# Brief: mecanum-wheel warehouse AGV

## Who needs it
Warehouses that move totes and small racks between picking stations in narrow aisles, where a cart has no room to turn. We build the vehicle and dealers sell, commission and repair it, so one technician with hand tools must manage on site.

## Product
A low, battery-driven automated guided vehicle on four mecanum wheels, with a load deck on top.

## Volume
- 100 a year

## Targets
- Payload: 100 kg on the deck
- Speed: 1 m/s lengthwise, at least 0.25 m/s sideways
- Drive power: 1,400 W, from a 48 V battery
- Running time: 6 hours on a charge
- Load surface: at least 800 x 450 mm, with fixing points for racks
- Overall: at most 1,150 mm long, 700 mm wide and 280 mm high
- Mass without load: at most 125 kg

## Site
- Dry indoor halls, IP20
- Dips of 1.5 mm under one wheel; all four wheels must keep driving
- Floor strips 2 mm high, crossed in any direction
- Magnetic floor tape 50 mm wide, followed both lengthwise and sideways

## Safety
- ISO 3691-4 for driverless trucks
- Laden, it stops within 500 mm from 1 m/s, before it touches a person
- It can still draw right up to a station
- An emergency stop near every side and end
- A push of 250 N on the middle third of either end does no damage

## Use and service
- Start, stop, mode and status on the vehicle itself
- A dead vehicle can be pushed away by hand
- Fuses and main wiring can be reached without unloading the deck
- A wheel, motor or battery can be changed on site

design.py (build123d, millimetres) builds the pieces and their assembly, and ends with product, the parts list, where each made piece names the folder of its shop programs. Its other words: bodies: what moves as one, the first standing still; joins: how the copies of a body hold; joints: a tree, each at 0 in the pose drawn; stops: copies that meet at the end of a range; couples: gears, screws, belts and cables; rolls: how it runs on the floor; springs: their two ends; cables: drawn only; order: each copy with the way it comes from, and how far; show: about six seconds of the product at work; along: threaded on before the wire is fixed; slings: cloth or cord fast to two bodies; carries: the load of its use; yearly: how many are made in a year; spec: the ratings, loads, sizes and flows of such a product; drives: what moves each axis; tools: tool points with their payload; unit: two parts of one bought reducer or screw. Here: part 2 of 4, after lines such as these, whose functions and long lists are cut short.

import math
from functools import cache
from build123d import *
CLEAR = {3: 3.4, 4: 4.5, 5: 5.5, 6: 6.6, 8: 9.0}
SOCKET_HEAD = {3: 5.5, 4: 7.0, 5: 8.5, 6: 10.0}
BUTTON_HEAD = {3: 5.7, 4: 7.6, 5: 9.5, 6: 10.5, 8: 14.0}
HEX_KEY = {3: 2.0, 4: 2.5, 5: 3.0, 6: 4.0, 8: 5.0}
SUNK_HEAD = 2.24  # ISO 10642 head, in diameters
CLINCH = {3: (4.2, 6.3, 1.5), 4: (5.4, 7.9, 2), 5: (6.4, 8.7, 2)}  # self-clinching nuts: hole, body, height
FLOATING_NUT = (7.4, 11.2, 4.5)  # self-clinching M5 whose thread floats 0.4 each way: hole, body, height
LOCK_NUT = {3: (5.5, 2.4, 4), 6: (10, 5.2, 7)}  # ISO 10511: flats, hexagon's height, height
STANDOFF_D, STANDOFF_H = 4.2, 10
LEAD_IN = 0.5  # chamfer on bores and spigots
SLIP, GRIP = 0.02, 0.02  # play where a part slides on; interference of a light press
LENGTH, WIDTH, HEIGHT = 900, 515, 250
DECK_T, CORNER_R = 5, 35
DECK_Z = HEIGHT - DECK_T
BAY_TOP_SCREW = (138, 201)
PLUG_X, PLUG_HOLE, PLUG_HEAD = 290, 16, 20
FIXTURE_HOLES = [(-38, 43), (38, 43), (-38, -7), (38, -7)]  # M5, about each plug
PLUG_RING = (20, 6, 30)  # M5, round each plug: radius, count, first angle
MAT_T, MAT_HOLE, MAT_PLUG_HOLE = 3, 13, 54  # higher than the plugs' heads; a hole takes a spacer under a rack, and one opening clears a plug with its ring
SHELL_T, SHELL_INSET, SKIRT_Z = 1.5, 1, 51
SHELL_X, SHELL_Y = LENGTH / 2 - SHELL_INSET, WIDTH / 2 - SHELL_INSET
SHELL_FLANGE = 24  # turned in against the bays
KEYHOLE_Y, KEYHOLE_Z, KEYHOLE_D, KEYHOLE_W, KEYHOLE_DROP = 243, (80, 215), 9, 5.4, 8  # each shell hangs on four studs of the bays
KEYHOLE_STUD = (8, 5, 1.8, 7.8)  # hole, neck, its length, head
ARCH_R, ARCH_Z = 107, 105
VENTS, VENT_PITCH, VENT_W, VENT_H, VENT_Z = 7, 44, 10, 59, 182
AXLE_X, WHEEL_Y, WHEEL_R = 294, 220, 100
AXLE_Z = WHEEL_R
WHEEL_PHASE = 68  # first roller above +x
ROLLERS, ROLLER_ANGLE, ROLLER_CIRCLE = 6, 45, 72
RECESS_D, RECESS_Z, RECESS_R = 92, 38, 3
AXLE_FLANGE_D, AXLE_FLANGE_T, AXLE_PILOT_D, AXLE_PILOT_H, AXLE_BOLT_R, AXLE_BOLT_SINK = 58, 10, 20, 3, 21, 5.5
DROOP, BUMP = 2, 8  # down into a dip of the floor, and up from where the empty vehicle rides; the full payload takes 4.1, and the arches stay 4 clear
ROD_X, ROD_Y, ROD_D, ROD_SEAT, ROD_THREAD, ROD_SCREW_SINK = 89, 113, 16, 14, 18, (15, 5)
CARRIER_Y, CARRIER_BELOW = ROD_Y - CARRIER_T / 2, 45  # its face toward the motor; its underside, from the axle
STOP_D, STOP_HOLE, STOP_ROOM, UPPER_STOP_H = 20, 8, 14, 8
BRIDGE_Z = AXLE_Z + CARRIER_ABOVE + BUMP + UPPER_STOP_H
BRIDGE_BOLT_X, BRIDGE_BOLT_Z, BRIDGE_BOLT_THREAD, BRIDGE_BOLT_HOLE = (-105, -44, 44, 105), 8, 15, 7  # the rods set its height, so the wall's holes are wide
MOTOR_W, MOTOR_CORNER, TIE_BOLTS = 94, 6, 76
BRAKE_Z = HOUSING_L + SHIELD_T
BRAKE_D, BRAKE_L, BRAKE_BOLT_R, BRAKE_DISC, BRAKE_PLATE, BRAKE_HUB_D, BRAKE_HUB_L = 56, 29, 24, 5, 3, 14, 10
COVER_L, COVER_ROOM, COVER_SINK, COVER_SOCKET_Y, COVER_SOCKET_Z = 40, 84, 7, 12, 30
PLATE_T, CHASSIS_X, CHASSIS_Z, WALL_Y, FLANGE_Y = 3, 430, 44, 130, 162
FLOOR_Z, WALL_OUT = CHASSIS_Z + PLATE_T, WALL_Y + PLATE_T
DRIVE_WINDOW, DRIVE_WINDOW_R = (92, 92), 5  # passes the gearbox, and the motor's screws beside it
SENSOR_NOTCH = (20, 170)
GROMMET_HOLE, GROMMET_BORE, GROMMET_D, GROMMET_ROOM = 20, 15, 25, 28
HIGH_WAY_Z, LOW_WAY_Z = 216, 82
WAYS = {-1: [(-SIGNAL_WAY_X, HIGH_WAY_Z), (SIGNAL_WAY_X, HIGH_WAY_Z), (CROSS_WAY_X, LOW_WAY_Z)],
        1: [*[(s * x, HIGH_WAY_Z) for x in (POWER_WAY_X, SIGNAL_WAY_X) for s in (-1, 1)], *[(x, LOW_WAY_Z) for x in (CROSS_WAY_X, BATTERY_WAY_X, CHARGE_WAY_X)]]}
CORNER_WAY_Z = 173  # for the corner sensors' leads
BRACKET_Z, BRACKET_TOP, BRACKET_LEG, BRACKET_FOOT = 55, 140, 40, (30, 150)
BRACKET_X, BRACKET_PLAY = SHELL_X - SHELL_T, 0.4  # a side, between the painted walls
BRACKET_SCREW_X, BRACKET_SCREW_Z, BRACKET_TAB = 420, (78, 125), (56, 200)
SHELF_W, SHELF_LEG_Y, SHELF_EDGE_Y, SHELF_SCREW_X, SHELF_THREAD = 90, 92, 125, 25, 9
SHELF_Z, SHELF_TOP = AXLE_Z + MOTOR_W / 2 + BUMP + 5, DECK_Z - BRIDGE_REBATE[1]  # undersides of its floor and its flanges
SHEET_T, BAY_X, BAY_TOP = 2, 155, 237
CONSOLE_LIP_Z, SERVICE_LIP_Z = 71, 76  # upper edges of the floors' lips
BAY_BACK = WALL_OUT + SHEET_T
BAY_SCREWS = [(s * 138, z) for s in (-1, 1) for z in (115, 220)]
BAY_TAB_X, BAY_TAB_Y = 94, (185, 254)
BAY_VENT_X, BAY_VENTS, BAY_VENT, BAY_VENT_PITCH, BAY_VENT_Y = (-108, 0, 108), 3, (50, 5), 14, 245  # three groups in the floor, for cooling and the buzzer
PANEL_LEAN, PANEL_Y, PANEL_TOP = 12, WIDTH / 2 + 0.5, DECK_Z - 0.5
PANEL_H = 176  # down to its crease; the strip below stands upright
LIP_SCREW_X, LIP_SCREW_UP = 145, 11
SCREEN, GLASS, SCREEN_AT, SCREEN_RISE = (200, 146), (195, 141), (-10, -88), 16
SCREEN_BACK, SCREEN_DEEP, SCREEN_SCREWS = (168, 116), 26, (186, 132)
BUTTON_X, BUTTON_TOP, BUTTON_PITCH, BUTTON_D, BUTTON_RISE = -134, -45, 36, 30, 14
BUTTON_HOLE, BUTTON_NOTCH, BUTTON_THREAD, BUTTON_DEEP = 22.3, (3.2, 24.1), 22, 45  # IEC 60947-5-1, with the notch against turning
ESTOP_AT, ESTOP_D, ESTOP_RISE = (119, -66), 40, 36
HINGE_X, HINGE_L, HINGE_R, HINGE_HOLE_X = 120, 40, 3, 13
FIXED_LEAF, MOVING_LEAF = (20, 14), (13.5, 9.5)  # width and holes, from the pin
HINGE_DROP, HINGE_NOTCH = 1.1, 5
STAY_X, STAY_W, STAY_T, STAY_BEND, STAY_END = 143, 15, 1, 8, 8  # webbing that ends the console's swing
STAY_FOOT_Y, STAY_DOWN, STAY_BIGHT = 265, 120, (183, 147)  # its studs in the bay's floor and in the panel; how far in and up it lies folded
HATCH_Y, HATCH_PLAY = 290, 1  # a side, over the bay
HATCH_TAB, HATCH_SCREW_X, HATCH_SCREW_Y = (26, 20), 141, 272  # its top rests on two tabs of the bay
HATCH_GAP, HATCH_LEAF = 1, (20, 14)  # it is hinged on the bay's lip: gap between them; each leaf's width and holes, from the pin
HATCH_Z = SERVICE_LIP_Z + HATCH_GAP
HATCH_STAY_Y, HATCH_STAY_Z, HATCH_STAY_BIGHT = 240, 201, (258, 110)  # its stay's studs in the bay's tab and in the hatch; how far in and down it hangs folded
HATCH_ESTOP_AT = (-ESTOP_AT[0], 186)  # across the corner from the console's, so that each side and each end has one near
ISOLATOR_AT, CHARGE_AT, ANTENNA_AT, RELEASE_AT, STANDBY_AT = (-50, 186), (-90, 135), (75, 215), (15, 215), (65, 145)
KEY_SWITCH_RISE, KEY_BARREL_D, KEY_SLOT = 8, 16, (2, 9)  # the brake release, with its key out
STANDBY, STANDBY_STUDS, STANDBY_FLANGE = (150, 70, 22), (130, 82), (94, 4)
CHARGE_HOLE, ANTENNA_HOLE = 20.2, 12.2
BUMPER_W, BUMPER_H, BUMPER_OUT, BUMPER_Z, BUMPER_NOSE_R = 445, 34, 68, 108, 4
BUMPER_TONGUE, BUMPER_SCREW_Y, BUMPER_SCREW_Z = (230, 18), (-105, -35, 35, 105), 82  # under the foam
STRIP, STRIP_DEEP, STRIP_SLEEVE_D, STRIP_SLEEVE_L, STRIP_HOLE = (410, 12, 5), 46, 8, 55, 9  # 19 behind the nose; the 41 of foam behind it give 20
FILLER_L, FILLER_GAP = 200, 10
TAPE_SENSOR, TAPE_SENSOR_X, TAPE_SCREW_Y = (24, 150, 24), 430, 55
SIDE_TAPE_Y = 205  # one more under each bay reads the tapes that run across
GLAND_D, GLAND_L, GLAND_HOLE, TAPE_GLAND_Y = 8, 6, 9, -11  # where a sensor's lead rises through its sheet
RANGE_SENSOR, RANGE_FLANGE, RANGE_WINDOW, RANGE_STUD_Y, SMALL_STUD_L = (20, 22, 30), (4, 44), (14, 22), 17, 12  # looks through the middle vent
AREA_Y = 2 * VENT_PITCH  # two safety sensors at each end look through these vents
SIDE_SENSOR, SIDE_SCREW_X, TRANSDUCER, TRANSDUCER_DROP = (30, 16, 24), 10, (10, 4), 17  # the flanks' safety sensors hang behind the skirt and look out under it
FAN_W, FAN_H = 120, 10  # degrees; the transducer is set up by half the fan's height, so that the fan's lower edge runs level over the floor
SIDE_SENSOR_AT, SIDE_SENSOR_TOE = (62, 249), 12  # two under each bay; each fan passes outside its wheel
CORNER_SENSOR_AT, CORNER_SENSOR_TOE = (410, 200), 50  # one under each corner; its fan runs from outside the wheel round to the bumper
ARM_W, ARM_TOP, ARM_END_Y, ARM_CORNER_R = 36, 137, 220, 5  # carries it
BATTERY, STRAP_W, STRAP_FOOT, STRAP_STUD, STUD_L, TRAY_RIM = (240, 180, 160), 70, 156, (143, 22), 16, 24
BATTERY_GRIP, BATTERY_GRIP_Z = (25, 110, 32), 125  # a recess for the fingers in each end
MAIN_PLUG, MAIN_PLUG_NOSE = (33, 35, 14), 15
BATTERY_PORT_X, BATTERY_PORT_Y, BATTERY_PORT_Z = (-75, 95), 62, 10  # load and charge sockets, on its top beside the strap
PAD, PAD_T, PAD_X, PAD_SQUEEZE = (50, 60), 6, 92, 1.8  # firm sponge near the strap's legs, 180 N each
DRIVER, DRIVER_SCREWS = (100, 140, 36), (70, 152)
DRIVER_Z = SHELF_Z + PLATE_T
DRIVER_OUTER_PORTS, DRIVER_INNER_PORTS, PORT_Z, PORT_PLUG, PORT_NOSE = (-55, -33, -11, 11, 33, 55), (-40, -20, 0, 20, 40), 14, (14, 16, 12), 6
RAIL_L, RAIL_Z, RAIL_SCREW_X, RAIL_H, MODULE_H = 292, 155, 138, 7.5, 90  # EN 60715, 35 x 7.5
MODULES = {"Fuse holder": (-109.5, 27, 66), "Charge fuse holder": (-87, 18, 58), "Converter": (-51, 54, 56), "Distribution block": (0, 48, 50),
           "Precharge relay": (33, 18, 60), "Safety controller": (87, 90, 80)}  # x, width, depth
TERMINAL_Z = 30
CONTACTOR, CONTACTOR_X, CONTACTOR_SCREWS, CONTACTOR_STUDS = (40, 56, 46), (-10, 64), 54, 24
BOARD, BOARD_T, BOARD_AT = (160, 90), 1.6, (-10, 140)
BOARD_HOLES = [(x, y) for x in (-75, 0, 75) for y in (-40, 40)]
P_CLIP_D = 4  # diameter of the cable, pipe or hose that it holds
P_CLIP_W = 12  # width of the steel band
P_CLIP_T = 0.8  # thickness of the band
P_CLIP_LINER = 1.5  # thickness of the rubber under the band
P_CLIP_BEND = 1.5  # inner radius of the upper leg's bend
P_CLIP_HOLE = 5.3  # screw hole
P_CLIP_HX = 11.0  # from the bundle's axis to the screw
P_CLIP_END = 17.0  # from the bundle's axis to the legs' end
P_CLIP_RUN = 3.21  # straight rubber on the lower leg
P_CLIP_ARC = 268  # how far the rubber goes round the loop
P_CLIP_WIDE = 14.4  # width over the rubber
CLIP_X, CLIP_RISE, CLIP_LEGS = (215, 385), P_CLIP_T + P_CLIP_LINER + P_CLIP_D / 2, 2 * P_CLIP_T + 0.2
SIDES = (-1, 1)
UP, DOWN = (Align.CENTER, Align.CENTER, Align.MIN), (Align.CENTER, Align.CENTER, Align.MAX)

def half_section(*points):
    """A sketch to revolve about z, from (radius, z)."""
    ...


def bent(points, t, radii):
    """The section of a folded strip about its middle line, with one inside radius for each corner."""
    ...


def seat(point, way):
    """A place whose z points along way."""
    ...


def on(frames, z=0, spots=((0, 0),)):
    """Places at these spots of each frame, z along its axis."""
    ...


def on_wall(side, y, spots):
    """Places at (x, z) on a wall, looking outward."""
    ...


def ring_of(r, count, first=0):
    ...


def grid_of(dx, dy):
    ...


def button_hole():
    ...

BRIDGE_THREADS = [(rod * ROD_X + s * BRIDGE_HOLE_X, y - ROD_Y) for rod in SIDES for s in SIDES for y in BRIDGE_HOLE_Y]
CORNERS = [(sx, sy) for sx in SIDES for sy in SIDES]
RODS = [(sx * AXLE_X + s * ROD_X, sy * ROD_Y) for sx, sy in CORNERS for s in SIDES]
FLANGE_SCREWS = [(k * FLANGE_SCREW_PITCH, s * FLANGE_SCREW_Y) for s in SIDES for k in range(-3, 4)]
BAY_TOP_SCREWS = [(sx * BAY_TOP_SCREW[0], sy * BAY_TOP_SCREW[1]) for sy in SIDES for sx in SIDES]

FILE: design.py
BRIDGE_HOLES = [(sx * AXLE_X + x, sy * (ROD_Y + y)) for sx, sy in CORNERS for x, y in BRIDGE_THREADS]
DECK_SCREWS = FLANGE_SCREWS + BAY_TOP_SCREWS  # each in a floating nut
DECK_THREADS = [*[(s * (PLUG_X - x), y) for s in SIDES for x, y in FIXTURE_HOLES + ring_of(*PLUG_RING)], *[(0, s * BAY_TOP_SCREW[1]) for s in SIDES]]
STRAP_STUDS = grid_of(2 * STRAP_STUD[0], 2 * STRAP_STUD[1])
CLIP_SCREWS = [(s * x, -s * P_CLIP_HX) for s in SIDES for x in CLIP_X]
RAIL_SCREWS = [(s * RAIL_SCREW_X, RAIL_Z) for s in SIDES]
CONTACTOR_HOLES = [(x + s * CONTACTOR_SCREWS / 2, LOW_WAY_Z) for x in CONTACTOR_X for s in SIDES]
BOARD_POSTS = [(BOARD_AT[0] + x, BOARD_AT[1] + z) for x, z in BOARD_HOLES]
BRIDGE_BOLTS = [(s * AXLE_X + x, BRIDGE_Z + BRIDGE_BOLT_Z) for s in SIDES for x in BRIDGE_BOLT_X]
CORNER_WAYS = [(s * CORNER_SENSOR_AT[0], CORNER_WAY_Z) for s in SIDES]
TAPE_SCREWS, SIDE_SCREWS = [(0, s * TAPE_SCREW_Y) for s in SIDES], [(s * SIDE_SCREW_X, 0) for s in SIDES]
SIDE_TAPES = {side: Location((0, side * SIDE_TAPE_Y, SKIRT_Z), (0, 0, side * 90)) for side in SIDES}
SIDE_SENSORS = {side: [Location((s * SIDE_SENSOR_AT[0], side * SIDE_SENSOR_AT[1], SKIRT_Z), (0, 0, 90 - side * (90 + s * SIDE_SENSOR_TOE))) for s in SIDES] for side in SIDES}


def make_deck():
    with BuildPart() as deck:
        with BuildSketch():
            RectangleRounded(LENGTH, WIDTH, CORNER_R)
            with Locations(*[(s * PLUG_X, 0) for s in SIDES]):  # over the drivers' set-up ports
                Circle(PLUG_HOLE / 2, mode=Mode.SUBTRACT)
            with Locations(*DECK_THREADS):  # M5, for the user's fixtures
                Circle(2.5, mode=Mode.SUBTRACT)
            with Locations(*BRIDGE_HOLES):
                Circle(CLEAR[6] / 2, mode=Mode.SUBTRACT)
        extrude(amount=DECK_T)
        with Locations(*[(x, y, DECK_T) for x, y in DECK_SCREWS]):
            CounterSinkHole(CLEAR[5] / 2, 5 * SUNK_HEAD / 2, DECK_T, 90)
    return deck.part


def make_deck_mat():
    """Keeps totes off the plugs and from sliding; all screws and threads stay open"""
    with BuildPart() as mat:
        with BuildSketch():
            RectangleRounded(LENGTH, WIDTH, CORNER_R)
            with Locations(*[(s * PLUG_X, 0) for s in SIDES]):
                Circle(MAT_PLUG_HOLE / 2, mode=Mode.SUBTRACT)
            with Locations(*DECK_SCREWS, *DECK_THREADS, *BRIDGE_HOLES):
                Circle(MAT_HOLE / 2, mode=Mode.SUBTRACT)
        extrude(amount=MAT_T)
    return mat.part


def make_chassis():
    """A hat section from end to end, which the deck closes to a box"""
    wall, floor, top = WALL_Y + PLATE_T / 2, CHASSIS_Z + PLATE_T / 2, DECK_Z - PLATE_T / 2
    with BuildPart() as chassis:
        extrude(Plane.YZ * bent([(-FLANGE_Y, top), (-wall, top), (-wall, floor), (wall, floor), (wall, top), (FLANGE_Y, top)], PLATE_T, [PLATE_T] * 4), CHASSIS_X, both=True)
        with BuildSketch(Plane.XY.offset(CHASSIS_Z)):
            with Locations(*[(s * CHASSIS_X, 0) for s in SIDES]):  # keeps steel from the tape sensors
                RectangleRounded(2 * SENSOR_NOTCH[0], SENSOR_NOTCH[1], 5)
            for spots, d in ((RODS, CLEAR[8]), ([(sx * AXLE_X, sy * ROD_Y) for sx, sy in CORNERS], STOP_HOLE), (STRAP_STUDS, 6), (CLIP_SCREWS, CLINCH[5][0])):
                with Locations(*spots):
                    Circle(d / 2)
        extrude(amount=PLATE_T, mode=Mode.SUBTRACT)
        with Locations(*[(x, y, DECK_Z) for x, y in FLANGE_SCREWS]):
            Hole(FLOATING_NUT[0] / 2, PLATE_T)
        for side in SIDES:
            holes = [(BRIDGE_BOLTS, BRIDGE_BOLT_HOLE), ([(s * BRACKET_SCREW_X, z) for s in SIDES for z in BRACKET_SCREW_Z], CLEAR[5]),
                     (BAY_SCREWS + RAIL_SCREWS * (side > 0), CLINCH[5][0]), (CONTACTOR_HOLES * (side > 0), CLINCH[4][0]), (WAYS[side] + CORNER_WAYS, GROMMET_HOLE)]
            with BuildSketch(Plane.XZ.offset(-side * wall)):
                with Locations(*[(s * AXLE_X, AXLE_Z + (BUMP - DROOP) / 2) for s in SIDES]):
                    RectangleRounded(*DRIVE_WINDOW, DRIVE_WINDOW_R)
                for spots, d in holes:
                    if spots:
                        with Locations(*spots):
                            Circle(d / 2)
            extrude(amount=PLATE_T, both=True, mode=Mode.SUBTRACT)
    return chassis.part


def make_shell():
    """Wraps the front; the one at the rear is the same, with its vents"""
    x, y, end, inner = SHELL_T / 2 - SHELL_X, SHELL_Y - SHELL_T / 2, -BAY_X - SHELL_T / 2, SHELL_Y - SHELL_FLANGE
    corner = CORNER_R - SHELL_INSET - SHELL_T
    with BuildPart() as shell:
        extrude(Pos(0, 0, SKIRT_Z) * bent([(end, inner), (end, y), (x, y), (x, -y), (end, -y), (end, -inner)], SHELL_T, [SHELL_T, corner, corner, SHELL_T]), DECK_Z - SKIRT_Z)
        with BuildSketch(Plane.XZ):
            with Locations((-AXLE_X, ARCH_Z)):
                Circle(ARCH_R)
                Rectangle(2 * ARCH_R, ARCH_Z, align=(Align.CENTER, Align.MAX))
        extrude(amount=WIDTH / 2, both=True, mode=Mode.SUBTRACT)
        with BuildSketch(Plane.YZ.offset(x)):
            with Locations((0, VENT_Z)):
                with GridLocations(VENT_PITCH, 0, VENTS, 1):
                    SlotOverall(VENT_H, VENT_W, rotation=90)
            for spots, d in (([(y, BUMPER_SCREW_Z) for y in BUMPER_SCREW_Y], CLEAR[6]), ([(0, BUMPER_Z)], STRIP_HOLE)):  # behind the bumper
                with Locations(*spots):
                    Circle(d / 2)
        extrude(amount=SHELL_T, both=True, mode=Mode.SUBTRACT)
        with BuildSketch(Plane.YZ.offset(-BAY_X)):
            with Locations(*[(s * KEYHOLE_Y, z - (KEYHOLE_W - KEYHOLE_STUD[1]) / 2) for s in SIDES for z in KEYHOLE_Z]):  # the top of each slot rests on its stud
                Circle(KEYHOLE_W / 2)
                Rectangle(KEYHOLE_W, KEYHOLE_DROP, align=(Align.CENTER, Align.MAX))
                with Locations((0, -KEYHOLE_DROP)):
                    Circle(KEYHOLE_D / 2)
        extrude(amount=-SHELL_T, mode=Mode.SUBTRACT)
    return shell.part


SENSOR_YS = (0, -AREA_Y, AREA_Y)


def make_end_bracket():
    """Backs shell and bumper and carries the sensors of its end"""
    web, leg, foot = PLATE_T / 2 - BRACKET_X, WALL_Y - BRACKET_PLAY - PLATE_T / 2, BRACKET_Z + PLATE_T / 2
    low = BRACKET_Z + 3 * PLATE_T
    with BuildPart() as bracket:
        extrude(Pos(0, 0, low) * bent([(BRACKET_LEG - BRACKET_X, leg), (web, leg), (web, -leg), (BRACKET_LEG - BRACKET_X, -leg)], PLATE_T, [PLATE_T] * 2), BRACKET_TOP - low)
        extrude(Plane.XZ * bent([(web, low), (web, foot), (BRACKET_FOOT[0] - BRACKET_X, foot)], PLATE_T, [PLATE_T]), BRACKET_FOOT[1] / 2, both=True)
        with BuildSketch(Plane.YZ.offset(-BRACKET_X)):
            with Locations(*[(y, BRACKET_TOP) for y in SENSOR_YS]):
                RectangleRounded(BRACKET_TAB[0], 2 * (BRACKET_TAB[1] - BRACKET_TOP), 5)
        extrude(amount=PLATE_T)
        with BuildSketch(Plane.YZ.offset(-BRACKET_X)):
            with Locations(*[(y, VENT_Z) for y in SENSOR_YS]):
                RectangleRounded(*RANGE_WINDOW, 3)
            for spots, d in (([(y, BUMPER_SCREW_Z) for y in BUMPER_SCREW_Y], CLINCH[5][0]), ([(0, BUMPER_Z)], STRIP_HOLE),
                             ([(y + s * RANGE_STUD_Y, VENT_Z) for y in SENSOR_YS for s in SIDES], 3)):
                with Locations(*spots):
                    Circle(d / 2)
        extrude(amount=PLATE_T, mode=Mode.SUBTRACT)
        with Locations(*[seat((-BRACKET_SCREW_X, 0, z), (0, 1, 0)) for z in BRACKET_SCREW_Z]):
            Hole(CLINCH[5][0] / 2, WALL_Y)
        for spots, d in ((TAPE_SCREWS, CLEAR[4]), ([(0, TAPE_GLAND_Y)], GLAND_HOLE)):
            with Locations(*[(x - TAPE_SENSOR_X, y, foot) for x, y in spots]):
                Hole(d / 2, PLATE_T)
    return bracket.part


ARM_SENSORS = {s: Location((0, CORNER_SENSOR_AT[1], BRACKET_Z), (0, 0, -s * CORNER_SENSOR_TOE)) for s in SIDES}  # toed toward -x or +x


def make_sensor_arm():
    """Lies under the end bracket's screws on the chassis wall, and has holes for either hand"""
    wall, foot = WALL_OUT + PLATE_T / 2, BRACKET_Z + PLATE_T / 2
    with BuildPart() as arm:
        extrude(Plane.YZ * bent([(wall, ARM_TOP), (wall, foot), (ARM_END_Y, foot)], PLATE_T, [PLATE_T]), ARM_W / 2, both=True)
        fillet([*arm.edges().filter_by(Axis.Z).group_by(Axis.Y)[-1], *arm.edges().filter_by(Axis.Y).group_by(Axis.Z)[-1]], ARM_CORNER_R)
        with Locations(*on_wall(1, wall, [(s * (BRACKET_SCREW_X - CORNER_SENSOR_AT[0]), z) for s in SIDES for z in BRACKET_SCREW_Z])):
            Hole(CLEAR[5] / 2, PLATE_T)
        with Locations(*on(ARM_SENSORS.values(), 0, SIDE_SCREWS)):
            Hole(CLEAR[4] / 2, PLATE_T)
        with Locations(ARM_SENSORS[1]):
            Hole(GLAND_HOLE / 2, PLATE_T)
    return arm.part


def make_driver_shelf():
    """Hangs from two spring bridges, ties them together and carries a driver. It lifts off for the motors"""
    leg, floor, top = SHELF_LEG_Y - PLATE_T / 2, SHELF_Z + PLATE_T / 2, SHELF_TOP + PLATE_T / 2
    with BuildPart() as shelf:
        extrude(Plane.YZ * bent([(-SHELF_EDGE_Y, top), (-leg, top), (-leg, floor), (leg, floor), (leg, top), (SHELF_EDGE_Y, top)], PLATE_T, [PLATE_T] * 4), SHELF_W / 2, both=True)
        for spots, z, d in ((grid_of(2 * SHELF_SCREW_X, 2 * ROD_Y), top, CLEAR[6]), (grid_of(*DRIVER_SCREWS), floor, CLINCH[4][0])):
            with Locations(*[(x, y, z) for x, y in spots]):
                Hole(d / 2, PLATE_T)
    return shelf.part


def bay(side, lip, front, wall_holes):
    """A tray on one wall of the chassis. lip is (y, z) of its lip's outer upper edge; front is its cheeks' front edge, as (y, z) from the floor up."""
    cheek, low = BAY_X - SHEET_T / 2, SKIRT_Z + 3 * SHEET_T
    back, floor, top, toe = WALL_OUT + SHEET_T / 2, SKIRT_Z + SHEET_T / 2, DECK_Z - SHEET_T / 2, side * (lip[0] - SHEET_T / 2)
    with BuildPart() as tray:
        extrude(Pos(0, 0, low) * bent([(-cheek, side * (BAY_BACK + 8)), (-cheek, side * back), (cheek, side * back), (cheek, side * (BAY_BACK + 8))], SHEET_T, [SHEET_T] * 2), BAY_TOP - low)
        extrude(Plane.YZ * bent([(side * back, low), (side * back, floor), (toe, floor), (toe, lip[1])], SHEET_T, [SHEET_T] * 2), BAY_X - 2 * SHEET_T, both=True)
        for s in SIDES:
            with BuildSketch(Plane.YZ.offset(s * cheek)):
                Polygon(*[(side * y, z) for y, z in ((BAY_BACK + 4, SKIRT_Z), *front, (BAY_BACK + 4, BAY_TOP))], align=None)
            extrude(amount=SHEET_T / 2, both=True)
            tab = Plane.XZ.offset(-side * sum(BAY_TAB_Y) / 2) * bent([(s * cheek, BAY_TOP), (s * cheek, top), (s * BAY_TAB_X, top)], SHEET_T, [SHEET_T])
            extrude(tab, (BAY_TAB_Y[1] - BAY_TAB_Y[0]) / 2, both=True)
        with Locations(*[(s * BAY_TOP_SCREW[0], side * BAY_TOP_SCREW[1], top) for s in SIDES]):
            Hole(FLOATING_NUT[0] / 2, SHEET_T)
        with Locations(*[seat((0, side * KEYHOLE_Y, z), (1, 0, 0)) for z in KEYHOLE_Z]):
            Hole(KEYHOLE_STUD[0] / 2, BAY_X)
        for spots, d in ((BAY_SCREWS, CLEAR[5]), (WAYS[side], GROMMET_ROOM), *wall_holes):
            with Locations(*[seat((x, side * back, z), (0, 1, 0)) for x, z in spots]):
                Hole(d / 2, SHEET_T)
        with BuildSketch(Plane.XY.offset(SKIRT_Z)):
            with Locations(*[(x, side * BAY_VENT_Y) for x in BAY_VENT_X]):
                with GridLocations(BAY_VENT_PITCH, 0, BAY_VENTS, 1):
                    SlotOverall(*BAY_VENT, rotation=90)
        extrude(amount=SHEET_T, mode=Mode.SUBTRACT)
        for sensors, screws, gland in (([SIDE_TAPES[side]], TAPE_SCREWS, (0, TAPE_GLAND_Y)), (SIDE_SENSORS[side], SIDE_SCREWS, (0, 0))):
            for spots, d in ((screws, CLEAR[4]), ([gland], GLAND_HOLE)):
                with Locations(*[sensor * Pos(x, y, SHEET_T) for sensor in sensors for x, y in spots]):
                    Hole(d / 2, SHEET_T)
        with Locations(*lip_screws(side)):
            Hole(CLINCH[4][0] / 2, 2 * SHEET_T)
    return tray.part


PANEL = Location((0, -PANEL_Y, PANEL_TOP), (90 - PANEL_LEAN, 0, 0))  # the middle of its outer face's upper edge
CREASE = (PANEL * Pos(0, -PANEL_H, -SHEET_T / 2)).position  # in the middle of the sheet
HATCH = Location(Plane((0, HATCH_Y, 0), (1, 0, 0), (0, 1, 0)))  # its outer face; its y points down
HINGES = [PANEL * Pos(s * HINGE_X, -HINGE_DROP, HINGE_R) for s in SIDES]
FOLDED = Rot(PANEL_LEAN - 90, 0, 0)  # the fixed leaf lies level under the bay's tab
HINGE_SCREWS = [(hinge.position.X + s * HINGE_HOLE_X, hinge.position.Y + FIXED_LEAF[1]) for hinge in HINGES for s in SIDES]
LIP_SCREW_XS = (-LIP_SCREW_X, 0, LIP_SCREW_X)
HATCH_TOP_SCREWS = [Pos(s * HATCH_SCREW_X, HATCH_SCREW_Y, DECK_Z) for s in SIDES]
STAY_STUDS = [Pos(STAY_X, -STAY_FOOT_Y, SKIRT_Z), PANEL * Pos(STAY_X, -STAY_DOWN) * Rot(180, 0, 0)]  # each on its sheet's outer face
HATCH_HINGES = [HATCH * Pos(s * HINGE_X, HATCH_GAP / 2 - HATCH_Z, HINGE_R) for s in SIDES]
HATCH_LIP_SCREWS, HATCH_LEAF_SCREWS = ([hinge * Pos(s * HINGE_HOLE_X, way * HATCH_LEAF[1], -HINGE_R) for hinge in HATCH_HINGES for s in SIDES] for way in (1, -1))  # on the sheets' outer face
HATCH_STAY_STUDS = [Pos(-STAY_X, HATCH_STAY_Y, DECK_Z) * Rot(180, 0, 0), HATCH * Pos(-STAY_X, -HATCH_STAY_Z) * Rot(180, 0, 0)]


def lip_screws(side):
    if side < 0:
        return on_wall(side, SHEET_T / 2 - CREASE.Y, [(x, SKIRT_Z + LIP_SCREW_UP) for x in LIP_SCREW_XS])
    return HATCH_LIP_SCREWS


def make_console_bay():
    """Its cheeks show orange beside the leaning panel."""
    lean, foot = math.radians(PANEL_LEAN), -CREASE.Y - SHEET_T / 2
    knee = CREASE.Z - SHEET_T / 2 * math.tan(lean / 2)
    with BuildPart() as console:
        add(bay(-1, (foot, CONSOLE_LIP_Z), [(foot, SKIRT_Z), (foot, knee), (foot - (BAY_TOP - knee) * math.tan(lean), BAY_TOP)], [(BOARD_POSTS, STANDOFF_D)]))
        with Locations(*[(x, y, DECK_Z) for x, y in HINGE_SCREWS]):
            CounterSinkHole(CLEAR[3] / 2, 3 * SUNK_HEAD / 2, SHEET_T, 90)
        with Locations(STAY_STUDS[0]):
            Hole(1.5, SHEET_T)
    return console.part


def make_service_bay():
    """Holds the switchgear. Its lip stands flush under the hatch and takes the hinges; two tabs take the hatch's screws"""
    cheek, top, (length, width) = BAY_X - SHEET_T / 2, DECK_Z - 1.5 * SHEET_T, HATCH_TAB
    with BuildPart() as service:
        add(bay(1, (HATCH_Y, SERVICE_LIP_Z), [(HATCH_Y - 2.5 * SHEET_T, z) for z in (SKIRT_Z, BAY_TOP)], [(RAIL_SCREWS, CLEAR[5]), (CONTACTOR_HOLES, CLEAR[4])]))
        for s in SIDES:
            extrude(Plane.XZ.offset(-HATCH_SCREW_Y) * bent([(s * cheek, BAY_TOP), (s * cheek, top), (s * (BAY_X - length), top)], SHEET_T, [SHEET_T]), width / 2, both=True)
        with Locations(*HATCH_TOP_SCREWS):
            Hole(CLINCH[4][0] / 2, 2 * SHEET_T)
        with Locations(HATCH_STAY_STUDS[0]):
            Hole(1.5, SHEET_T)
    return service.part


BUTTONS = [(BUTTON_X, BUTTON_TOP - k * BUTTON_PITCH) for k in range(3)]

def make_control_panel():
    """Leans back above a crease; the strip below it stands upright and takes the screws."""
    lean, foot, middle = math.radians(PANEL_LEAN), CREASE.Z - SKIRT_Z, -SHEET_T / 2
    with BuildPart() as panel:
        extrude(Plane.YZ * bent([(0, middle), (-PANEL_H, middle), (-PANEL_H - foot * math.cos(lean), middle - foot * math.sin(lean))], SHEET_T, [SHEET_T]), BAY_X, both=True)
        fillet(panel.edges().filter_by(lambda edge: abs(edge.length - SHEET_T) < 1e-3), 1.5)
        with BuildSketch():
            with Locations(*[(s * HINGE_X, 0) for s in SIDES]):
                Rectangle(HINGE_L + 2, 2 * HINGE_NOTCH)
            with Locations(SCREEN_AT):
                RectangleRounded(SCREEN_BACK[0] + 2, SCREEN_BACK[1] + 2, 2)
            with Locations(*BUTTONS, ESTOP_AT):
                add(button_hole())
            for spots, d in (([(SCREEN_AT[0] + x, SCREEN_AT[1] + y) for x, y in grid_of(*SCREEN_SCREWS)], CLEAR[4]),
                             ([(h * HINGE_X + s * HINGE_HOLE_X, -HINGE_DROP - MOVING_LEAF[1]) for h in SIDES for s in SIDES], CLINCH[3][0]), ([(STAY_X, -STAY_DOWN)], 3)):
                with Locations(*spots):
                    Circle(d / 2)
        extrude(amount=-SHEET_T, mode=Mode.SUBTRACT)
        with Locations(*[PANEL.inverse() * place for place in lip_screws(-1)]):
            Hole(CLEAR[4] / 2, 2 * SHEET_T)
    return panel.part


def make_hatch():
    """A flap that lets down in front of the switchgear. Its top stands as a step beyond the deck's right edge."""
    face, cheek, top, edge = HATCH_Y - SHEET_T / 2, BAY_X + HATCH_PLAY + SHEET_T / 2, DECK_Z - SHEET_T / 2, WIDTH / 2 + 0.5
    high = DECK_Z - 2.5 * SHEET_T
    with BuildPart() as hatch:
        extrude(Pos(0, 0, HATCH_Z) * bent([(cheek, edge), (cheek, face), (-cheek, face), (-cheek, edge)], SHEET_T, [SHEET_T] * 2), high - HATCH_Z)
        extrude(Plane.YZ * bent([(face, high), (face, top), (edge, top)], SHEET_T, [SHEET_T]), BAY_X - SHEET_T, both=True)
        for x, z in (HATCH_ESTOP_AT, ISOLATOR_AT, RELEASE_AT):
            extrude(HATCH * Pos(x, -z) * button_hole(), -SHEET_T, mode=Mode.SUBTRACT)
        for (x, z), d in ((CHARGE_AT, CHARGE_HOLE), (ANTENNA_AT, ANTENNA_HOLE), *[((STANDBY_AT[0] + x, STANDBY_AT[1] + z), 3) for x, z in grid_of(*STANDBY_STUDS)]):
            with Locations(HATCH * Pos(x, -z)):
                Hole(d / 2, SHEET_T)
        for places, d in ((HATCH_TOP_SCREWS, CLEAR[4]), (HATCH_LEAF_SCREWS, CLINCH[4][0]), (HATCH_STAY_STUDS[1:], 3)):
            with Locations(*places):
                Hole(d / 2, SHEET_T)
    return hatch.part


def bumper_section():
    """An ogive from the backplate, at x = 0, to the nose."""
    reach = BUMPER_OUT - PLATE_T - 1
    radius = (reach ** 2 + (BUMPER_H / 2 - BUMPER_NOSE_R / 2) ** 2) / (BUMPER_H - BUMPER_NOSE_R)
    with BuildSketch() as ogive:
        with BuildLine():
            Line((0, -BUMPER_H / 2), (0, BUMPER_H / 2))
            RadiusArc((0, BUMPER_H / 2), (1 - reach, BUMPER_NOSE_R * 0.65), -radius)
            ThreePointArc((1 - reach, BUMPER_NOSE_R * 0.65), (-reach - 1, 0), (1 - reach, -BUMPER_NOSE_R * 0.65))
            RadiusArc((1 - reach, -BUMPER_NOSE_R * 0.65), (0, -BUMPER_H / 2), -radius)
        make_face()
    return ogive.sketch


def make_bumper():
    """Skinned foam. The contact strip lies on the floor of a groove, close behind the nose."""
    with BuildPart() as bumper:
        extrude(Plane.XZ * bumper_section(), BUMPER_W / 2, both=True)
        with BuildSketch(Plane.YZ):
            SlotOverall(STRIP[0] + STRIP[1], STRIP[1])
        extrude(amount=-STRIP_DEEP, mode=Mode.SUBTRACT)
    return bumper.part


def make_bumper_filler():
    """Fills the groove behind the strip, on each side of its lead"""
    with BuildPart() as filler:
        Box(FILLER_L, STRIP_DEEP - STRIP[2], STRIP[1], align=(Align.CENTER, Align.MIN, Align.CENTER))
    return filler.part


def make_bumper_plate():
    """Its y points down."""
    with BuildPart() as plate:
        with BuildSketch():
            Rectangle(BUMPER_W, BUMPER_H)
            with Locations((0, BUMPER_H / 2)):  # a tongue, where a driver reaches the screws from outside
                RectangleRounded(BUMPER_TONGUE[0], 2 * BUMPER_TONGUE[1], 5)
            Circle(STRIP_HOLE / 2, mode=Mode.SUBTRACT)
            with Locations(*[(y, BUMPER_Z - BUMPER_SCREW_Z) for y in BUMPER_SCREW_Y]):
                Circle(CLEAR[5] / 2, mode=Mode.SUBTRACT)
        extrude(amount=PLATE_T)
    return plate.part


def make_battery_tray():
    """Its rims hold the battery sideways"""
    rim = BATTERY[1] / 2 + 1.5 * SHEET_T + 0.5
    with BuildPart() as tray:
        extrude(Plane.YZ * bent([(-rim, TRAY_RIM), (-rim, SHEET_T / 2), (rim, SHEET_T / 2), (rim, TRAY_RIM)], SHEET_T, [SHEET_T] * 2), BATTERY[0] / 2, both=True)
        with BuildSketch():
            RectangleRounded(2 * STRAP_FOOT, STRAP_W, 3)
            with Locations(*STRAP_STUDS):
                Circle(CLEAR[6] / 2, mode=Mode.SUBTRACT)
        extrude(amount=SHEET_T)
    return tray.part


STRAP_RISE = BATTERY[2] + PAD_T - PAD_SQUEEZE


def make_battery_strap():
    """Holds the battery down and lengthwise"""
    leg, foot, top = BATTERY[0] / 2 + SHEET_T / 2 + 0.5, SHEET_T / 2, STRAP_RISE + SHEET_T / 2
    with BuildPart() as strap:
        extrude(Plane.XZ * bent([(-STRAP_FOOT, foot), (-leg, foot), (-leg, top), (leg, top), (leg, foot), (STRAP_FOOT, foot)], SHEET_T, [SHEET_T] * 4), STRAP_W / 2, both=True)
        with Locations(*STRAP_STUDS):
            Hole(CLEAR[6] / 2, SHEET_T)
    return strap.part


def make_battery_pad():
    with BuildPart() as pad:
        with BuildSketch():
            RectangleRounded(*PAD, 5)
        extrude(amount=-PAD_T)
    return pad.part


def make_controller_board():
    """Wi-Fi, drive bus, screen line, buttons, heartbeat and buzzer"""
    with BuildPart() as board:
        with BuildSketch():
            Rectangle(*BOARD)
            with Locations(*BOARD_HOLES):
                Circle(1.6, mode=Mode.SUBTRACT)
        extrude(amount=BOARD_T)
    return board.part


# ---------------------------------------------------------------- bought controls and electrics

def make_touchscreen():
    with BuildPart() as case:
        with BuildSketch():
            RectangleRounded(*SCREEN, 2)
        extrude(amount=SCREEN_RISE)
        with BuildSketch(Plane.XY.offset(SCREEN_RISE)):
            RectangleRounded(GLASS[0] + 2, GLASS[1] + 2, 1)
        extrude(amount=-1, mode=Mode.SUBTRACT)
        with BuildSketch():
            RectangleRounded(*SCREEN_BACK, 2)
        extrude(amount=-SCREEN_DEEP)
        with Locations(*grid_of(*SCREEN_SCREWS)):
            Cylinder(2, 9, align=UP, mode=Mode.SUBTRACT)
        with Locations((0, 0, -SCREEN_DEEP)):
            Box(22, 10, 6, mode=Mode.SUBTRACT)  # supply and serial socket
    return case.part


def make_touchscreen_glass():
    with BuildPart() as glass:
        with BuildSketch(Plane.XY.offset(SCREEN_RISE - 1)):
            RectangleRounded(*GLASS, 1)
        extrude(amount=1)
    return glass.part


@cache
def keyed_barrel():
    """What a 22 mm control has behind its bezel."""
    width, over = BUTTON_NOTCH
    with BuildPart() as barrel:
        Cylinder(BUTTON_THREAD / 2, 16, align=DOWN)
        Box(width - 0.4, over - BUTTON_HOLE / 2 - 0.4, SHEET_T - 0.5, align=(Align.CENTER, Align.MIN, Align.MAX))
    return barrel.part


def make_push_button():
    with BuildPart() as button:
        Cylinder(BUTTON_D / 2, BUTTON_RISE, align=UP)
        fillet(button.edges().sort_by(Axis.Z)[-1], 1.5)
        revolve(half_section((11.2, BUTTON_RISE - 2), (11.7, BUTTON_RISE - 2), (11.7, BUTTON_RISE), (11.2, BUTTON_RISE)), Axis.Z, mode=Mode.SUBTRACT)
        add(keyed_barrel())
    return button.part


def make_mode_selector():
    with BuildPart() as selector:
        Cylinder(BUTTON_D / 2, 10, align=UP)
        Cylinder(BUTTON_D / 2 - 1.5, 22, align=UP)
        fillet(selector.edges().sort_by(Axis.Z)[-1], 2.5)
        with BuildSketch(Plane.XY.offset(22)):
            SlotOverall(20, 6, rotation=90)
        extrude(amount=2.5)
        add(keyed_barrel())
    return selector.part


def make_release_selector():
    """Only its key turns it, and it springs back when that is let go."""
    with BuildPart() as switch:
        Cylinder(BUTTON_D / 2, KEY_SWITCH_RISE - 2, align=UP)
        fillet(switch.edges().sort_by(Axis.Z)[-1], 1.5)
        Cylinder(KEY_BARREL_D / 2, KEY_SWITCH_RISE, align=UP)
        with Locations((0, 0, KEY_SWITCH_RISE)):
            Box(*KEY_SLOT, KEY_SWITCH_RISE, align=DOWN, mode=Mode.SUBTRACT)
        add(keyed_barrel())
    return switch.part


def make_emergency_stop():
    with BuildPart() as collar:
        Cylinder(BUTTON_D / 2, 14, align=UP)
        Cylinder(12, ESTOP_RISE - 12, align=UP)
        add(keyed_barrel())
    return collar.part


def make_mushroom_head():
    with BuildPart() as head:
        with BuildSketch(Plane.XZ):
            with BuildLine():
                Polyline((0, ESTOP_RISE), (0, ESTOP_RISE - 12), (ESTOP_D / 2 - 2, ESTOP_RISE - 12), (ESTOP_D / 2, ESTOP_RISE - 10), (ESTOP_D / 2, ESTOP_RISE - 3))
                TangentArc((0, ESTOP_RISE), (ESTOP_D / 2, ESTOP_RISE - 3), tangent=(1, 0))
            make_face()
            fillet(vertices().group_by(Axis.X)[-1].sort_by(Axis.Y)[-1], 2)
        revolve(axis=Axis.Z)
    return head.part


def ring_nut(d, outside):
    with BuildPart() as nut:
        with BuildSketch(Plane.XY.offset(-SHEET_T)):
            RegularPolygon(outside / 2, 8)
            Circle(d / 2, mode=Mode.SUBTRACT)
        extrude(amount=-5)
    return nut.part


def contact_block(width, depth):
    """Clips on the barrel behind its nut."""
    with BuildPart() as block:
        with BuildSketch(Plane.XY.offset(-10)):
            RectangleRounded(width, width, 2)
        extrude(amount=10 - depth)
        Hole(BUTTON_THREAD / 2, 16)
        with Locations(*[(x, y, -depth) for x, y in grid_of(width / 2, width / 2)]):  # terminals
            Hole(3, 3)
    return block.part


def make_isolator():
    with BuildPart() as knob:
        with BuildSketch():
            RectangleRounded(56, 56, 5)
        extrude(amount=5)
        Cylinder(19, 12, align=UP)
        with BuildSketch():
            SlotOverall(46, 10, rotation=90)
        extrude(amount=28)
        add(keyed_barrel())
    return knob.part


def make_charge_socket():
    with BuildPart() as socket:
        Cylinder(13, 3, align=UP)
        Cylinder(10, 13, align=UP)
        Cylinder(10, 16, align=DOWN)
        with Locations((0, 0, 13), (0, 0, -16)):
            with Locations(*ring_of(5.5, 2)):
                Hole(1.3, 6)
            with Locations(*ring_of(5.5, 2, 90)):  # pilot contacts, which the charger's plug bridges
                Hole(0.8, 6)
    return socket.part


def make_antenna():
    with BuildPart() as puck:
        Cylinder(23, 15, align=UP)
        fillet(puck.edges().sort_by(Axis.Z)[-1], 6)
        Cylinder(6, 14, align=DOWN)
    return puck.part


def hinge_leaf(way, knuckles, hole, width, row):
    """About its pin, along x; the leaf's back lies on z = -HINGE_R."""
    pitch = HINGE_L / 3
    with BuildPart() as leaf:
        with Locations((0, way * (width + HINGE_R + 1) / 2, -HINGE_R)):
            Box(HINGE_L, width - HINGE_R - 1, SHEET_T, align=UP)
        for k in knuckles:
            with Locations((k * pitch, way * (HINGE_R + 1) / 2, -HINGE_R)):
                Box(pitch - 0.2, HINGE_R + 1, SHEET_T, align=UP)
            with Locations((k * pitch, 0)):
                Cylinder(HINGE_R, pitch - 0.2, rotation=(0, 90, 0))
        with Locations(*[(s * HINGE_HOLE_X, way * row) for s in SIDES]):
            Hole(hole / 2)
    return leaf.part


def fixed_leaf(hole, width, row):
    with BuildPart() as leaf:
        add(hinge_leaf(1, SIDES, hole, width, row))
        Cylinder(1.25, HINGE_L - 1, rotation=(0, 90, 0))
    return leaf.part


def moving_leaf(hole, width, row):
    with BuildPart() as leaf:
        add(hinge_leaf(-1, [0], hole, width, row))
        Cylinder(1.28, HINGE_L, rotation=(0, 90, 0), mode=Mode.SUBTRACT)
    return leaf.part


def make_console_stay():
    """Webbing with an eye at each end, as it lies folded behind the shut console"""
    (bight_y, bight_z), floor, lean = STAY_BIGHT, SKIRT_Z + SHEET_T + STAY_T / 2, math.radians(PANEL_LEAN)
    end = (STAY_STUDS[1] * Pos(0, STAY_END, SHEET_T + STAY_T / 2)).position
    with BuildPart() as stay:
        fold = bent([(-STAY_FOOT_Y - STAY_END, floor), (-bight_y, floor), (-bight_y, bight_z), (end.Y + (bight_z - end.Z) * math.tan(lean), bight_z), (end.Y, end.Z)], STAY_T, [STAY_BEND] * 3)
        extrude(Plane.YZ.offset(STAY_X) * fold, STAY_W / 2, both=True)
        with Locations(*STAY_STUDS):
            Hole(CLEAR[3] / 2, SHEET_T + 2 * STAY_T)
    return stay.part


def make_hatch_stay():
    """The same webbing, as it hangs in a bight behind the shut hatch"""
    (bight_y, bight_z), top, face = HATCH_STAY_BIGHT, DECK_Z - SHEET_T - STAY_T / 2, HATCH_Y - SHEET_T - STAY_T / 2
    with BuildPart() as stay:
        fold = bent([(HATCH_STAY_Y - STAY_END, top), (bight_y, top), (bight_y, bight_z), (face, bight_z), (face, HATCH_STAY_Z + STAY_END)], STAY_T, [STAY_BEND] * 3)
        extrude(Plane.YZ.offset(-STAY_X) * fold, STAY_W / 2, both=True)
        with Locations(*HATCH_STAY_STUDS):
            Hole(CLEAR[3] / 2, SHEET_T + 2 * STAY_T)
    return stay.part


def make_keyhole_stud():
    """Pressed through a bay's cheek from inside; z = 0 is the cheek's outer face."""
    hole, neck, length, head = KEYHOLE_STUD
    shank = hole / 2 + GRIP
    with BuildPart() as stud:
        revolve(half_section((0, -SHEET_T - 1), (hole / 2 + 1, -SHEET_T - 1), (hole / 2 + 1, -SHEET_T), (shank, -SHEET_T), (shank, 0), (neck / 2, 0), (neck / 2, length),
                             (head / 2, length), (head / 2, length + 0.7), (head / 2 - 0.8, length + 1.5), (0, length + 1.5)), Axis.Z)
    return stud.part


def make_deck_plug():
    r = PLUG_HOLE / 2
    with BuildPart() as plug:
        Cylinder(PLUG_HEAD / 2, 2.5, align=UP)
        fillet(plug.edges().sort_by(Axis.Z)[-1], 2)
        revolve(half_section((r - 1.2, 0), (r - 1.2, -DECK_T - 3), (r - 0.5, -DECK_T - 3), (r + 0.35, -DECK_T - 0.5), (r - 0.05, -DECK_T), (r - 0.05, 0)), Axis.Z)
        with PolarLocations(r, 6):  # between the fingers
            Box(5, 1.8, DECK_T + 3, align=DOWN, mode=Mode.SUBTRACT)
    return plug.part


def make_contact_strip():
    with BuildPart() as strip:
        Box(*STRIP, align=UP)
        Cylinder(STRIP_SLEEVE_D / 2, STRIP_SLEEVE_L, align=DOWN)  # leads the cable through the sheets
    return strip.part


def make_tape_sensor():
    with BuildPart() as sensor:
        Box(*TAPE_SENSOR, align=DOWN)
        fillet(sensor.edges().filter_by(Axis.Y), 1.5)
        with Locations(*TAPE_SCREWS):
            Hole(2, 9)
        with Locations((0, TAPE_GLAND_Y)):
            Cylinder(GLAND_D / 2, GLAND_L, align=UP)
    return sensor.part


@cache
def flanged_sensor():
    """A case that looks along -x, with a flange for two studs."""
    with BuildPart() as case:
        Box(*RANGE_SENSOR, align=(Align.MIN, Align.CENTER, Align.CENTER))
        Box(*RANGE_FLANGE, RANGE_SENSOR[2], align=(Align.MIN, Align.CENTER, Align.CENTER))
        with Locations(*[seat((0, s * RANGE_STUD_Y, 0), (1, 0, 0)) for s in SIDES]):
            Hole(CLEAR[3] / 2)
    return case.part


def make_range_sensor():
    with BuildPart() as sensor:
        add(flanged_sensor())
        with Locations(*[seat((0, 0, s * 5), (1, 0, 0)) for s in SIDES]):  # emitter and receiver
            Hole(4, 1)
    return sensor.part


def make_area_sensor():
    """Its transducer reaches through the bracket to the vent."""
    with BuildPart() as sensor:
        add(flanged_sensor())
        with BuildSketch(Plane.YZ):
            SlotOverall(RANGE_WINDOW[1] - 2, VENT_W - 2, rotation=90)
        extrude(amount=LEAD_IN - PLATE_T)
    return sensor.part


def make_side_sensor():
    """Hangs under a bay's floor or a sensor arm, and looks along +y."""
    with BuildPart() as sensor:
        Box(*SIDE_SENSOR, align=DOWN)
        fillet(sensor.edges().filter_by(Axis.Z), 3)
        with BuildSketch(Plane((0, SIDE_SENSOR[1] / 2, -TRANSDUCER_DROP), (0, 0, 1), (0, 1, 0)).rotated((FAN_H / 2, 0, 0))):
            SlotOverall(*TRANSDUCER)
        extrude(amount=1, both=True, mode=Mode.SUBTRACT)
        with Locations(*SIDE_SCREWS):
            Hole(2, 9)
        Cylinder(GLAND_D / 2, GLAND_L, align=UP)
    return sensor.part


def make_battery():
    """Its two sockets stand on top and face each other, where a hand reaches them."""
    with BuildPart() as pack:
        Box(*BATTERY, align=UP)
        fillet(pack.edges().filter_by(Axis.Z), 6)
        with Locations(*[(s * (BATTERY[0] - BATTERY_GRIP[0]) / 2, 0, BATTERY_GRIP_Z) for s in SIDES]):
            Box(*BATTERY_GRIP, mode=Mode.SUBTRACT)
        for x, (_, width, height), nose in zip(BATTERY_PORT_X, (MAIN_PLUG, PORT_PLUG), (MAIN_PLUG_NOSE, PORT_NOSE)):
            with Locations(Location((x, BATTERY_PORT_Y, BATTERY[2] + BATTERY_PORT_Z), (0, 0, 180 * (x > 0)))):
                Box(2.5 * nose, width + 6, 2 * BATTERY_PORT_Z, align=(Align.MAX, Align.CENTER, Align.CENTER))
                Box(2 * nose, width, height, mode=Mode.SUBTRACT)
    return pack.part


def make_standby_pack():
    """Lies on the hatch's inside, which is z = 0."""
    with BuildPart() as pack:
        Box(*STANDBY, align=UP)
        fillet(pack.edges().group_by(Axis.Z)[-1], 3)
        Box(STANDBY[0], *STANDBY_FLANGE, align=UP)
        with Locations(*grid_of(*STANDBY_STUDS)):
            Hole(CLEAR[3] / 2)
    return pack.part


def keyed_plug(size, nose):
    """Its nose lies at -x and grips in its socket."""
    length, width, height = size
    with BuildPart() as plug:
        Box(2 * nose, width + 2 * GRIP, height + 2 * GRIP)
        Box(length, width + 2, height + 2, align=(Align.MIN, Align.CENTER, Align.CENTER))
        fillet(plug.edges().group_by(Axis.X)[-1], 1.5)
    return plug.part


def make_servo_driver():
    """Motor and sensor sockets at -x. At +x the supply, between two sockets of the safe bus and two that each take CAN, or brake supply and safe torque off. Set-up port on top."""
    with BuildPart() as driver:
        Box(*DRIVER, align=UP)
        fillet(driver.edges().filter_by(Axis.Z), 3)
        Box(SHELF_W, DRIVER_SCREWS[1] + 12, PLATE_T, align=UP)
        with Locations(*grid_of(*DRIVER_SCREWS)):
            Hole(CLEAR[4] / 2)
        with Locations(*[(0, s * (16 + 8 * k), DRIVER[2]) for s in SIDES for k in range(7)]):  # cooling fins
            Box(DRIVER[0], 4.5, 8, align=DOWN, mode=Mode.SUBTRACT)
        with Locations((0, 0, DRIVER[2])):
            Box(4, 9, 6, align=DOWN, mode=Mode.SUBTRACT)
        with Locations(*[(s * DRIVER[0] / 2, y, PORT_Z) for s, row in ((-1, DRIVER_OUTER_PORTS), (1, DRIVER_INNER_PORTS)) for y in row]):
            Box(2 * PORT_NOSE, *PORT_PLUG[1:], mode=Mode.SUBTRACT)
    return driver.part


def make_din_rail():
    with BuildPart() as rail:
        with BuildSketch(Plane.YZ):
            Polygon((0, -13.5), (1, -12.5), (1, 12.5), (0, 13.5), align=None)
            for s in SIDES:
                Polygon(*[(y, s * z) for y, z in ((1, 12.5), (RAIL_H, 12.5), (RAIL_H, 17.5), (RAIL_H - 1, 17.5), (RAIL_H - 1, 13.5), (0, 13.5))][::s], align=None)
        extrude(amount=RAIL_L / 2, both=True)
        with Locations(*[seat((s * RAIL_SCREW_X, 0, 0), (0, 1, 0)) for s in SIDES]):
            Hole(CLEAR[5] / 2)
    return rail.part


def rail_case(width, depth, height):
    """A case with its clip round the rail's lips."""
    with BuildPart() as case:
        with Locations((0, RAIL_H - 3, 0)):
            Box(width, depth + 3, height, align=(Align.CENTER, Align.MIN, Align.CENTER))
        with Locations((0, RAIL_H, 0)):
            Box(width, 1, 35, align=(Align.CENTER, Align.MAX, Align.CENTER), mode=Mode.SUBTRACT)
            Box(width, 3, 32, align=(Align.CENTER, Align.MAX, Align.CENTER), mode=Mode.SUBTRACT)
    return case.part


def rail_module(name):
    _, width, depth = MODULES[name]
    with BuildPart() as module:
        add(rail_case(width, depth, MODULE_H))
        with Locations(*[(0, RAIL_H + depth, s * TERMINAL_Z) for s in SIDES]):  # two rows of terminals
            Box(width - 6, 4, 14, mode=Mode.SUBTRACT)
    return module.part


def make_contactor():
    with BuildPart() as contactor:
        Box(*CONTACTOR, align=(Align.CENTER, Align.MIN, Align.CENTER))
        fillet(contactor.edges().filter_by(Axis.Y), 4)
        Box(CONTACTOR_SCREWS + 12, SHEET_T, 20, align=(Align.CENTER, Align.MIN, Align.CENTER))
        with Locations(*[seat((s * CONTACTOR_SCREWS / 2, 0, 0), (0, 1, 0)) for s in SIDES]):
            Hole(CLEAR[4] / 2)
        with Locations(*[seat((s * CONTACTOR_STUDS / 2, CONTACTOR[1], 0), (0, 1, 0)) for s in SIDES]):  # main terminals
            Cylinder(5.5, 6, align=UP)
    return contactor.part


def make_p_clip_band():
    r, b = P_CLIP_D / 2 + P_CLIP_LINER + P_CLIP_T / 2, P_CLIP_BEND + P_CLIP_T / 2  # to the middle of the band: the loop, the upper leg's bend
    zl, zu = r + P_CLIP_T / 2, 1.5 * P_CLIP_T + 0.2
    fall = math.asin((zl - zu - b) / (r + b))
    xb = (r + b) * math.cos(fall)
    deg = math.degrees(fall)
    with BuildPart() as band:
        with BuildLine(Plane.XZ) as path:
            Line((P_CLIP_END, P_CLIP_T / 2), (0, P_CLIP_T / 2))
            CenterArc((0, zl), r, -90, -270 - deg)
            CenterArc((xb, zu + b), b, 180 - deg, 90 + deg)
            Line((xb, zu), (P_CLIP_END, zu))
        with BuildSketch(Plane(origin=(P_CLIP_END, 0, P_CLIP_T / 2), x_dir=(0, 1, 0), z_dir=(-1, 0, 0))):
            Rectangle(P_CLIP_W, P_CLIP_T)
        sweep(path=path.line)
        with Locations((P_CLIP_HX, 0)):
            Cylinder(P_CLIP_HOLE / 2, 10, mode=Mode.SUBTRACT)
        fillet(band.edges().filter_by(Axis.Z).group_by(Axis.X)[-1], 0.4 * P_CLIP_W)  # the legs' rounded ends
    return band.part


def make_p_clip_liner():
    r = P_CLIP_D / 2 + P_CLIP_LINER  # the band's inside
    zl = r + P_CLIP_T
    with BuildPart() as liner:
        with BuildSketch(Plane.YZ) as channel:  # a channel that grips the band's edges
            with Locations((0, (P_CLIP_T + P_CLIP_LINER - 0.8) / 2)):
                Rectangle(P_CLIP_WIDE, P_CLIP_T + P_CLIP_LINER + 0.8)
            with Locations((0, P_CLIP_T / 2)):
                Rectangle(P_CLIP_W + 0.1, P_CLIP_T + 0.1, mode=Mode.SUBTRACT)
            with Locations((0, -0.5)):
                Rectangle(P_CLIP_W - 4, 1.2, mode=Mode.SUBTRACT)
        extrude(amount=P_CLIP_RUN)
        revolve(channel.sketch, axis=Axis((0, 0, zl), (0, 1, 0)), revolution_arc=P_CLIP_ARC)
        split(bisect_by=Plane.XY)  # the screw presses the lips flat on the face below
    return liner.part


def make_grommet():
    """Its inner lip is a cone, so that it pushes in from one side."""
    r, neck, lip = GROMMET_BORE / 2, GROMMET_HOLE / 2, GROMMET_D / 2
    with BuildPart() as grommet:
        revolve(half_section((r, 2), (lip, 2), (lip, 0), (neck, 0), (neck, -PLATE_T), (neck + 1.5, -PLATE_T), (neck + 1.5, -PLATE_T - 0.5),
                             (neck - 0.5, -PLATE_T - 3), (r, -PLATE_T - 3)), Axis.Z)
    return grommet.part


# ---------------------------------------------------------------- standard parts

def screw(head, d, length):
    """head: "socket" ISO 4762, "button" ISO 7380 or "sunk" ISO 10642."""
    r, sunk = d / 2, d * SUNK_HEAD / 2
    if head == "socket":
        top, crown = d, [(r, 0), (SOCKET_HEAD[d] / 2, 0), (SOCKET_HEAD[d] / 2, d)]
    elif head == "button":
        top, crown = 0.55 * d, [(r, 0), (BUTTON_HEAD[d] / 2, 0), (BUTTON_HEAD[d] / 2, 0.08 * d), (0.72 * d, 0.4 * d), (0.42 * d, 0.55 * d)]
    else:
        top, crown = 0, [(r, r - sunk), (sunk, 0)]
    with BuildPart() as bolt:
        revolve(half_section((0, -length), (r, -length), *crown, (0, top)), Axis.Z)
        with BuildSketch(Plane.XY.offset(top)):
            RegularPolygon(HEX_KEY[d] / 2 * (1.25 if head == "socket" else 1), 6, major_radius=False)
        extrude(amount=-0.4 * d, mode=Mode.SUBTRACT)
    return bolt.part


def sleeve(outside, bore, length):
    with BuildPart() as tube:
        Cylinder(outside / 2, length, align=UP)
        if bore:
            Hole(bore / 2)
    return tube.part


def inner_ring(size):
    return sleeve(size[1], size[0], size[3])


def outer_ring(size):
    return sleeve(size[2], size[1] + 0.1, size[3])


def clinch_nut(d):
    with BuildPart() as nut:
        Cylinder(CLINCH[d][1] / 2, CLINCH[d][2], align=UP)
        Cylinder(CLINCH[d][0] / 2, 0.9, align=DOWN)
        Hole(d / 2)
    return nut.part


def make_floating_nut():
    hole, body, height = FLOATING_NUT
    with BuildPart() as nut:
        Cylinder(body / 2, height, align=UP)
        Cylinder(hole / 2 + GRIP, 1.4, align=DOWN)
        Hole(2.5)
    return nut.part


def lock_nut(d):
    flats, hexagon, height = LOCK_NUT[d]
    with BuildPart() as nut:
        with BuildSketch():
            RegularPolygon(flats / 2, 6, major_radius=False)
        extrude(amount=hexagon)
        Cylinder(0.47 * flats, height, align=UP)
        Hole(d / 2)
    return nut.part


def parallel_key(length, width, height):
    """DIN 6885 A, along z, its underside on x = 0."""
    with BuildPart() as key:
        with BuildSketch(Plane.YZ):
            SlotOverall(length, width, rotation=90)
        extrude(amount=height)
    return key.part


# ---------------------------------------------------------------- where the copies stand

FLIP, TURNS = Rot(180, 0, 0), [Location(), Rot(0, 0, 180)]  # TURNS: front, rear
WHEEL_NAMES = ["front left", "front right", "rear left", "rear right"]
DRIVES = [Location(Plane((sx * AXLE_X, sy * CARRIER_Y, AXLE_Z), (-sy, 0, 0), (0, sy, 0))) for sx, sy in CORNERS]  # z outward
MOTORS = [Location(Plane((sx * AXLE_X, sy * CARRIER_Y, AXLE_Z), (sx, 0, 0), (0, -sy, 0))) for sx, sy in CORNERS]  # z inward, x to the vehicle's end
# Both left wheels are right-hand. The two wheels of a side stand a wheelbase apart, so the four wheel speeds still set forward,
# sideways and turning motion independently; sideways, one axle does seven eighths of the pushing, and the lugs clear floor strips
# of 3 mm at most. The right wheels are left-hand
WHEELS = [drive * Location((0, 0, WHEEL_Y - CARRIER_Y), (0, 0, WHEEL_PHASE if sy < 0 else 180 - WHEEL_PHASE)) for drive, (_, sy) in zip(DRIVES, CORNERS)]
ROLLER_AXES = [wheel * Rot(0, 0, k * 360 / ROLLERS) * Location((ROLLER_CIRCLE, 0, 0), (sy * ROLLER_ANGLE, 0, 0)) for wheel, (_, sy) in zip(WHEELS, CORNERS) for k in range(ROLLERS)]
ROLLER_ENDS = [roller * end for roller in ROLLER_AXES for end in (Location(), FLIP)]
POWER_SOCKETS, SIGNAL_SOCKETS = ([motor * seat((MOTOR_W / 2, s * COVER_SOCKET_Y, BRAKE_Z + COVER_SOCKET_Z), (1, 0, 0)) for motor in MOTORS] for s in SIDES)
DRIVERS = [turn * Pos(-AXLE_X, 0, DRIVER_Z) for turn in TURNS]
BUMPER_PLATES = [turn * Location(Plane((-SHELL_X, 0, BUMPER_Z), (0, 1, 0), (-1, 0, 0))) for turn in TURNS]
TAPE_SENSORS = [turn * Pos(-TAPE_SENSOR_X, 0, BRACKET_Z) for turn in TURNS]
END_SENSORS = [turn * Pos(PLATE_T - BRACKET_X, y, VENT_Z) for turn in TURNS for y in SENSOR_YS]
RANGE_SENSORS = END_SENSORS[::len(SENSOR_YS)]
ARMS = [Location((sx * CORNER_SENSOR_AT[0], 0, 0), (0, 0, 90 - sy * 90)) for sx, sy in CORNERS]
CORNER_SENSORS = [arm * ARM_SENSORS[sx * sy] for arm, (sx, sy) in zip(ARMS, CORNERS)]
CLIPS = [turn * Location((-x, 0, FLOOR_Z), (0, 0, 90)) for turn in TURNS for x in CLIP_X]
CONTROLLER = Location(Plane((BOARD_AT[0], -WALL_OUT - STANDOFF_H, BOARD_AT[1]), (1, 0, 0), (0, -1, 0)))
MODE, START, STOP, ESTOP, TOUCHSCREEN = (PANEL * Pos(*spot) for spot in (*BUTTONS, ESTOP_AT, SCREEN_AT))
HATCH_ESTOP, ISOLATOR, CHARGE_SOCKET, ANTENNA, RELEASE = (HATCH * Pos(x, -z) for x, z in (HATCH_ESTOP_AT, ISOLATOR_AT, CHARGE_AT, ANTENNA_AT, RELEASE_AT))
STANDBY_PACK = HATCH * Pos(STANDBY_AT[0], -STANDBY_AT[1], -SHEET_T) * FLIP
BATTERY_Z = FLOOR_Z + SHEET_T
BATTERY_PLUG, CHARGE_PLUG = (Pos(x, BATTERY_PORT_Y, BATTERY_Z + BATTERY[2] + BATTERY_PORT_Z) * turn for x, turn in zip(BATTERY_PORT_X, TURNS))
AXLE_START = -RECESS_Z - AXLE_FLANGE_T  # from the wheel's middle
ENCODER_Z = BRAKE_Z + BRAKE_L


def behind(screws, grip):
    """Places of the clinch nuts for these screws, grip under their heads."""
    return [screw * Pos(0, 0, -grip) * FLIP for screw in screws]


PLACES = {
    "Chassis": [Location()],
    "Flange nut": [Pos(x, y, DECK_Z - PLATE_T) * FLIP for x, y in FLANGE_SCREWS],
    "Grommet": [place for side in SIDES for place in on_wall(side, WALL_OUT, WAYS[side] + CORNER_WAYS)],
    "Lower stop": [Pos(sx * AXLE_X, sy * ROD_Y, FLOOR_Z) for sx, sy in CORNERS],
    "End bracket": TURNS,
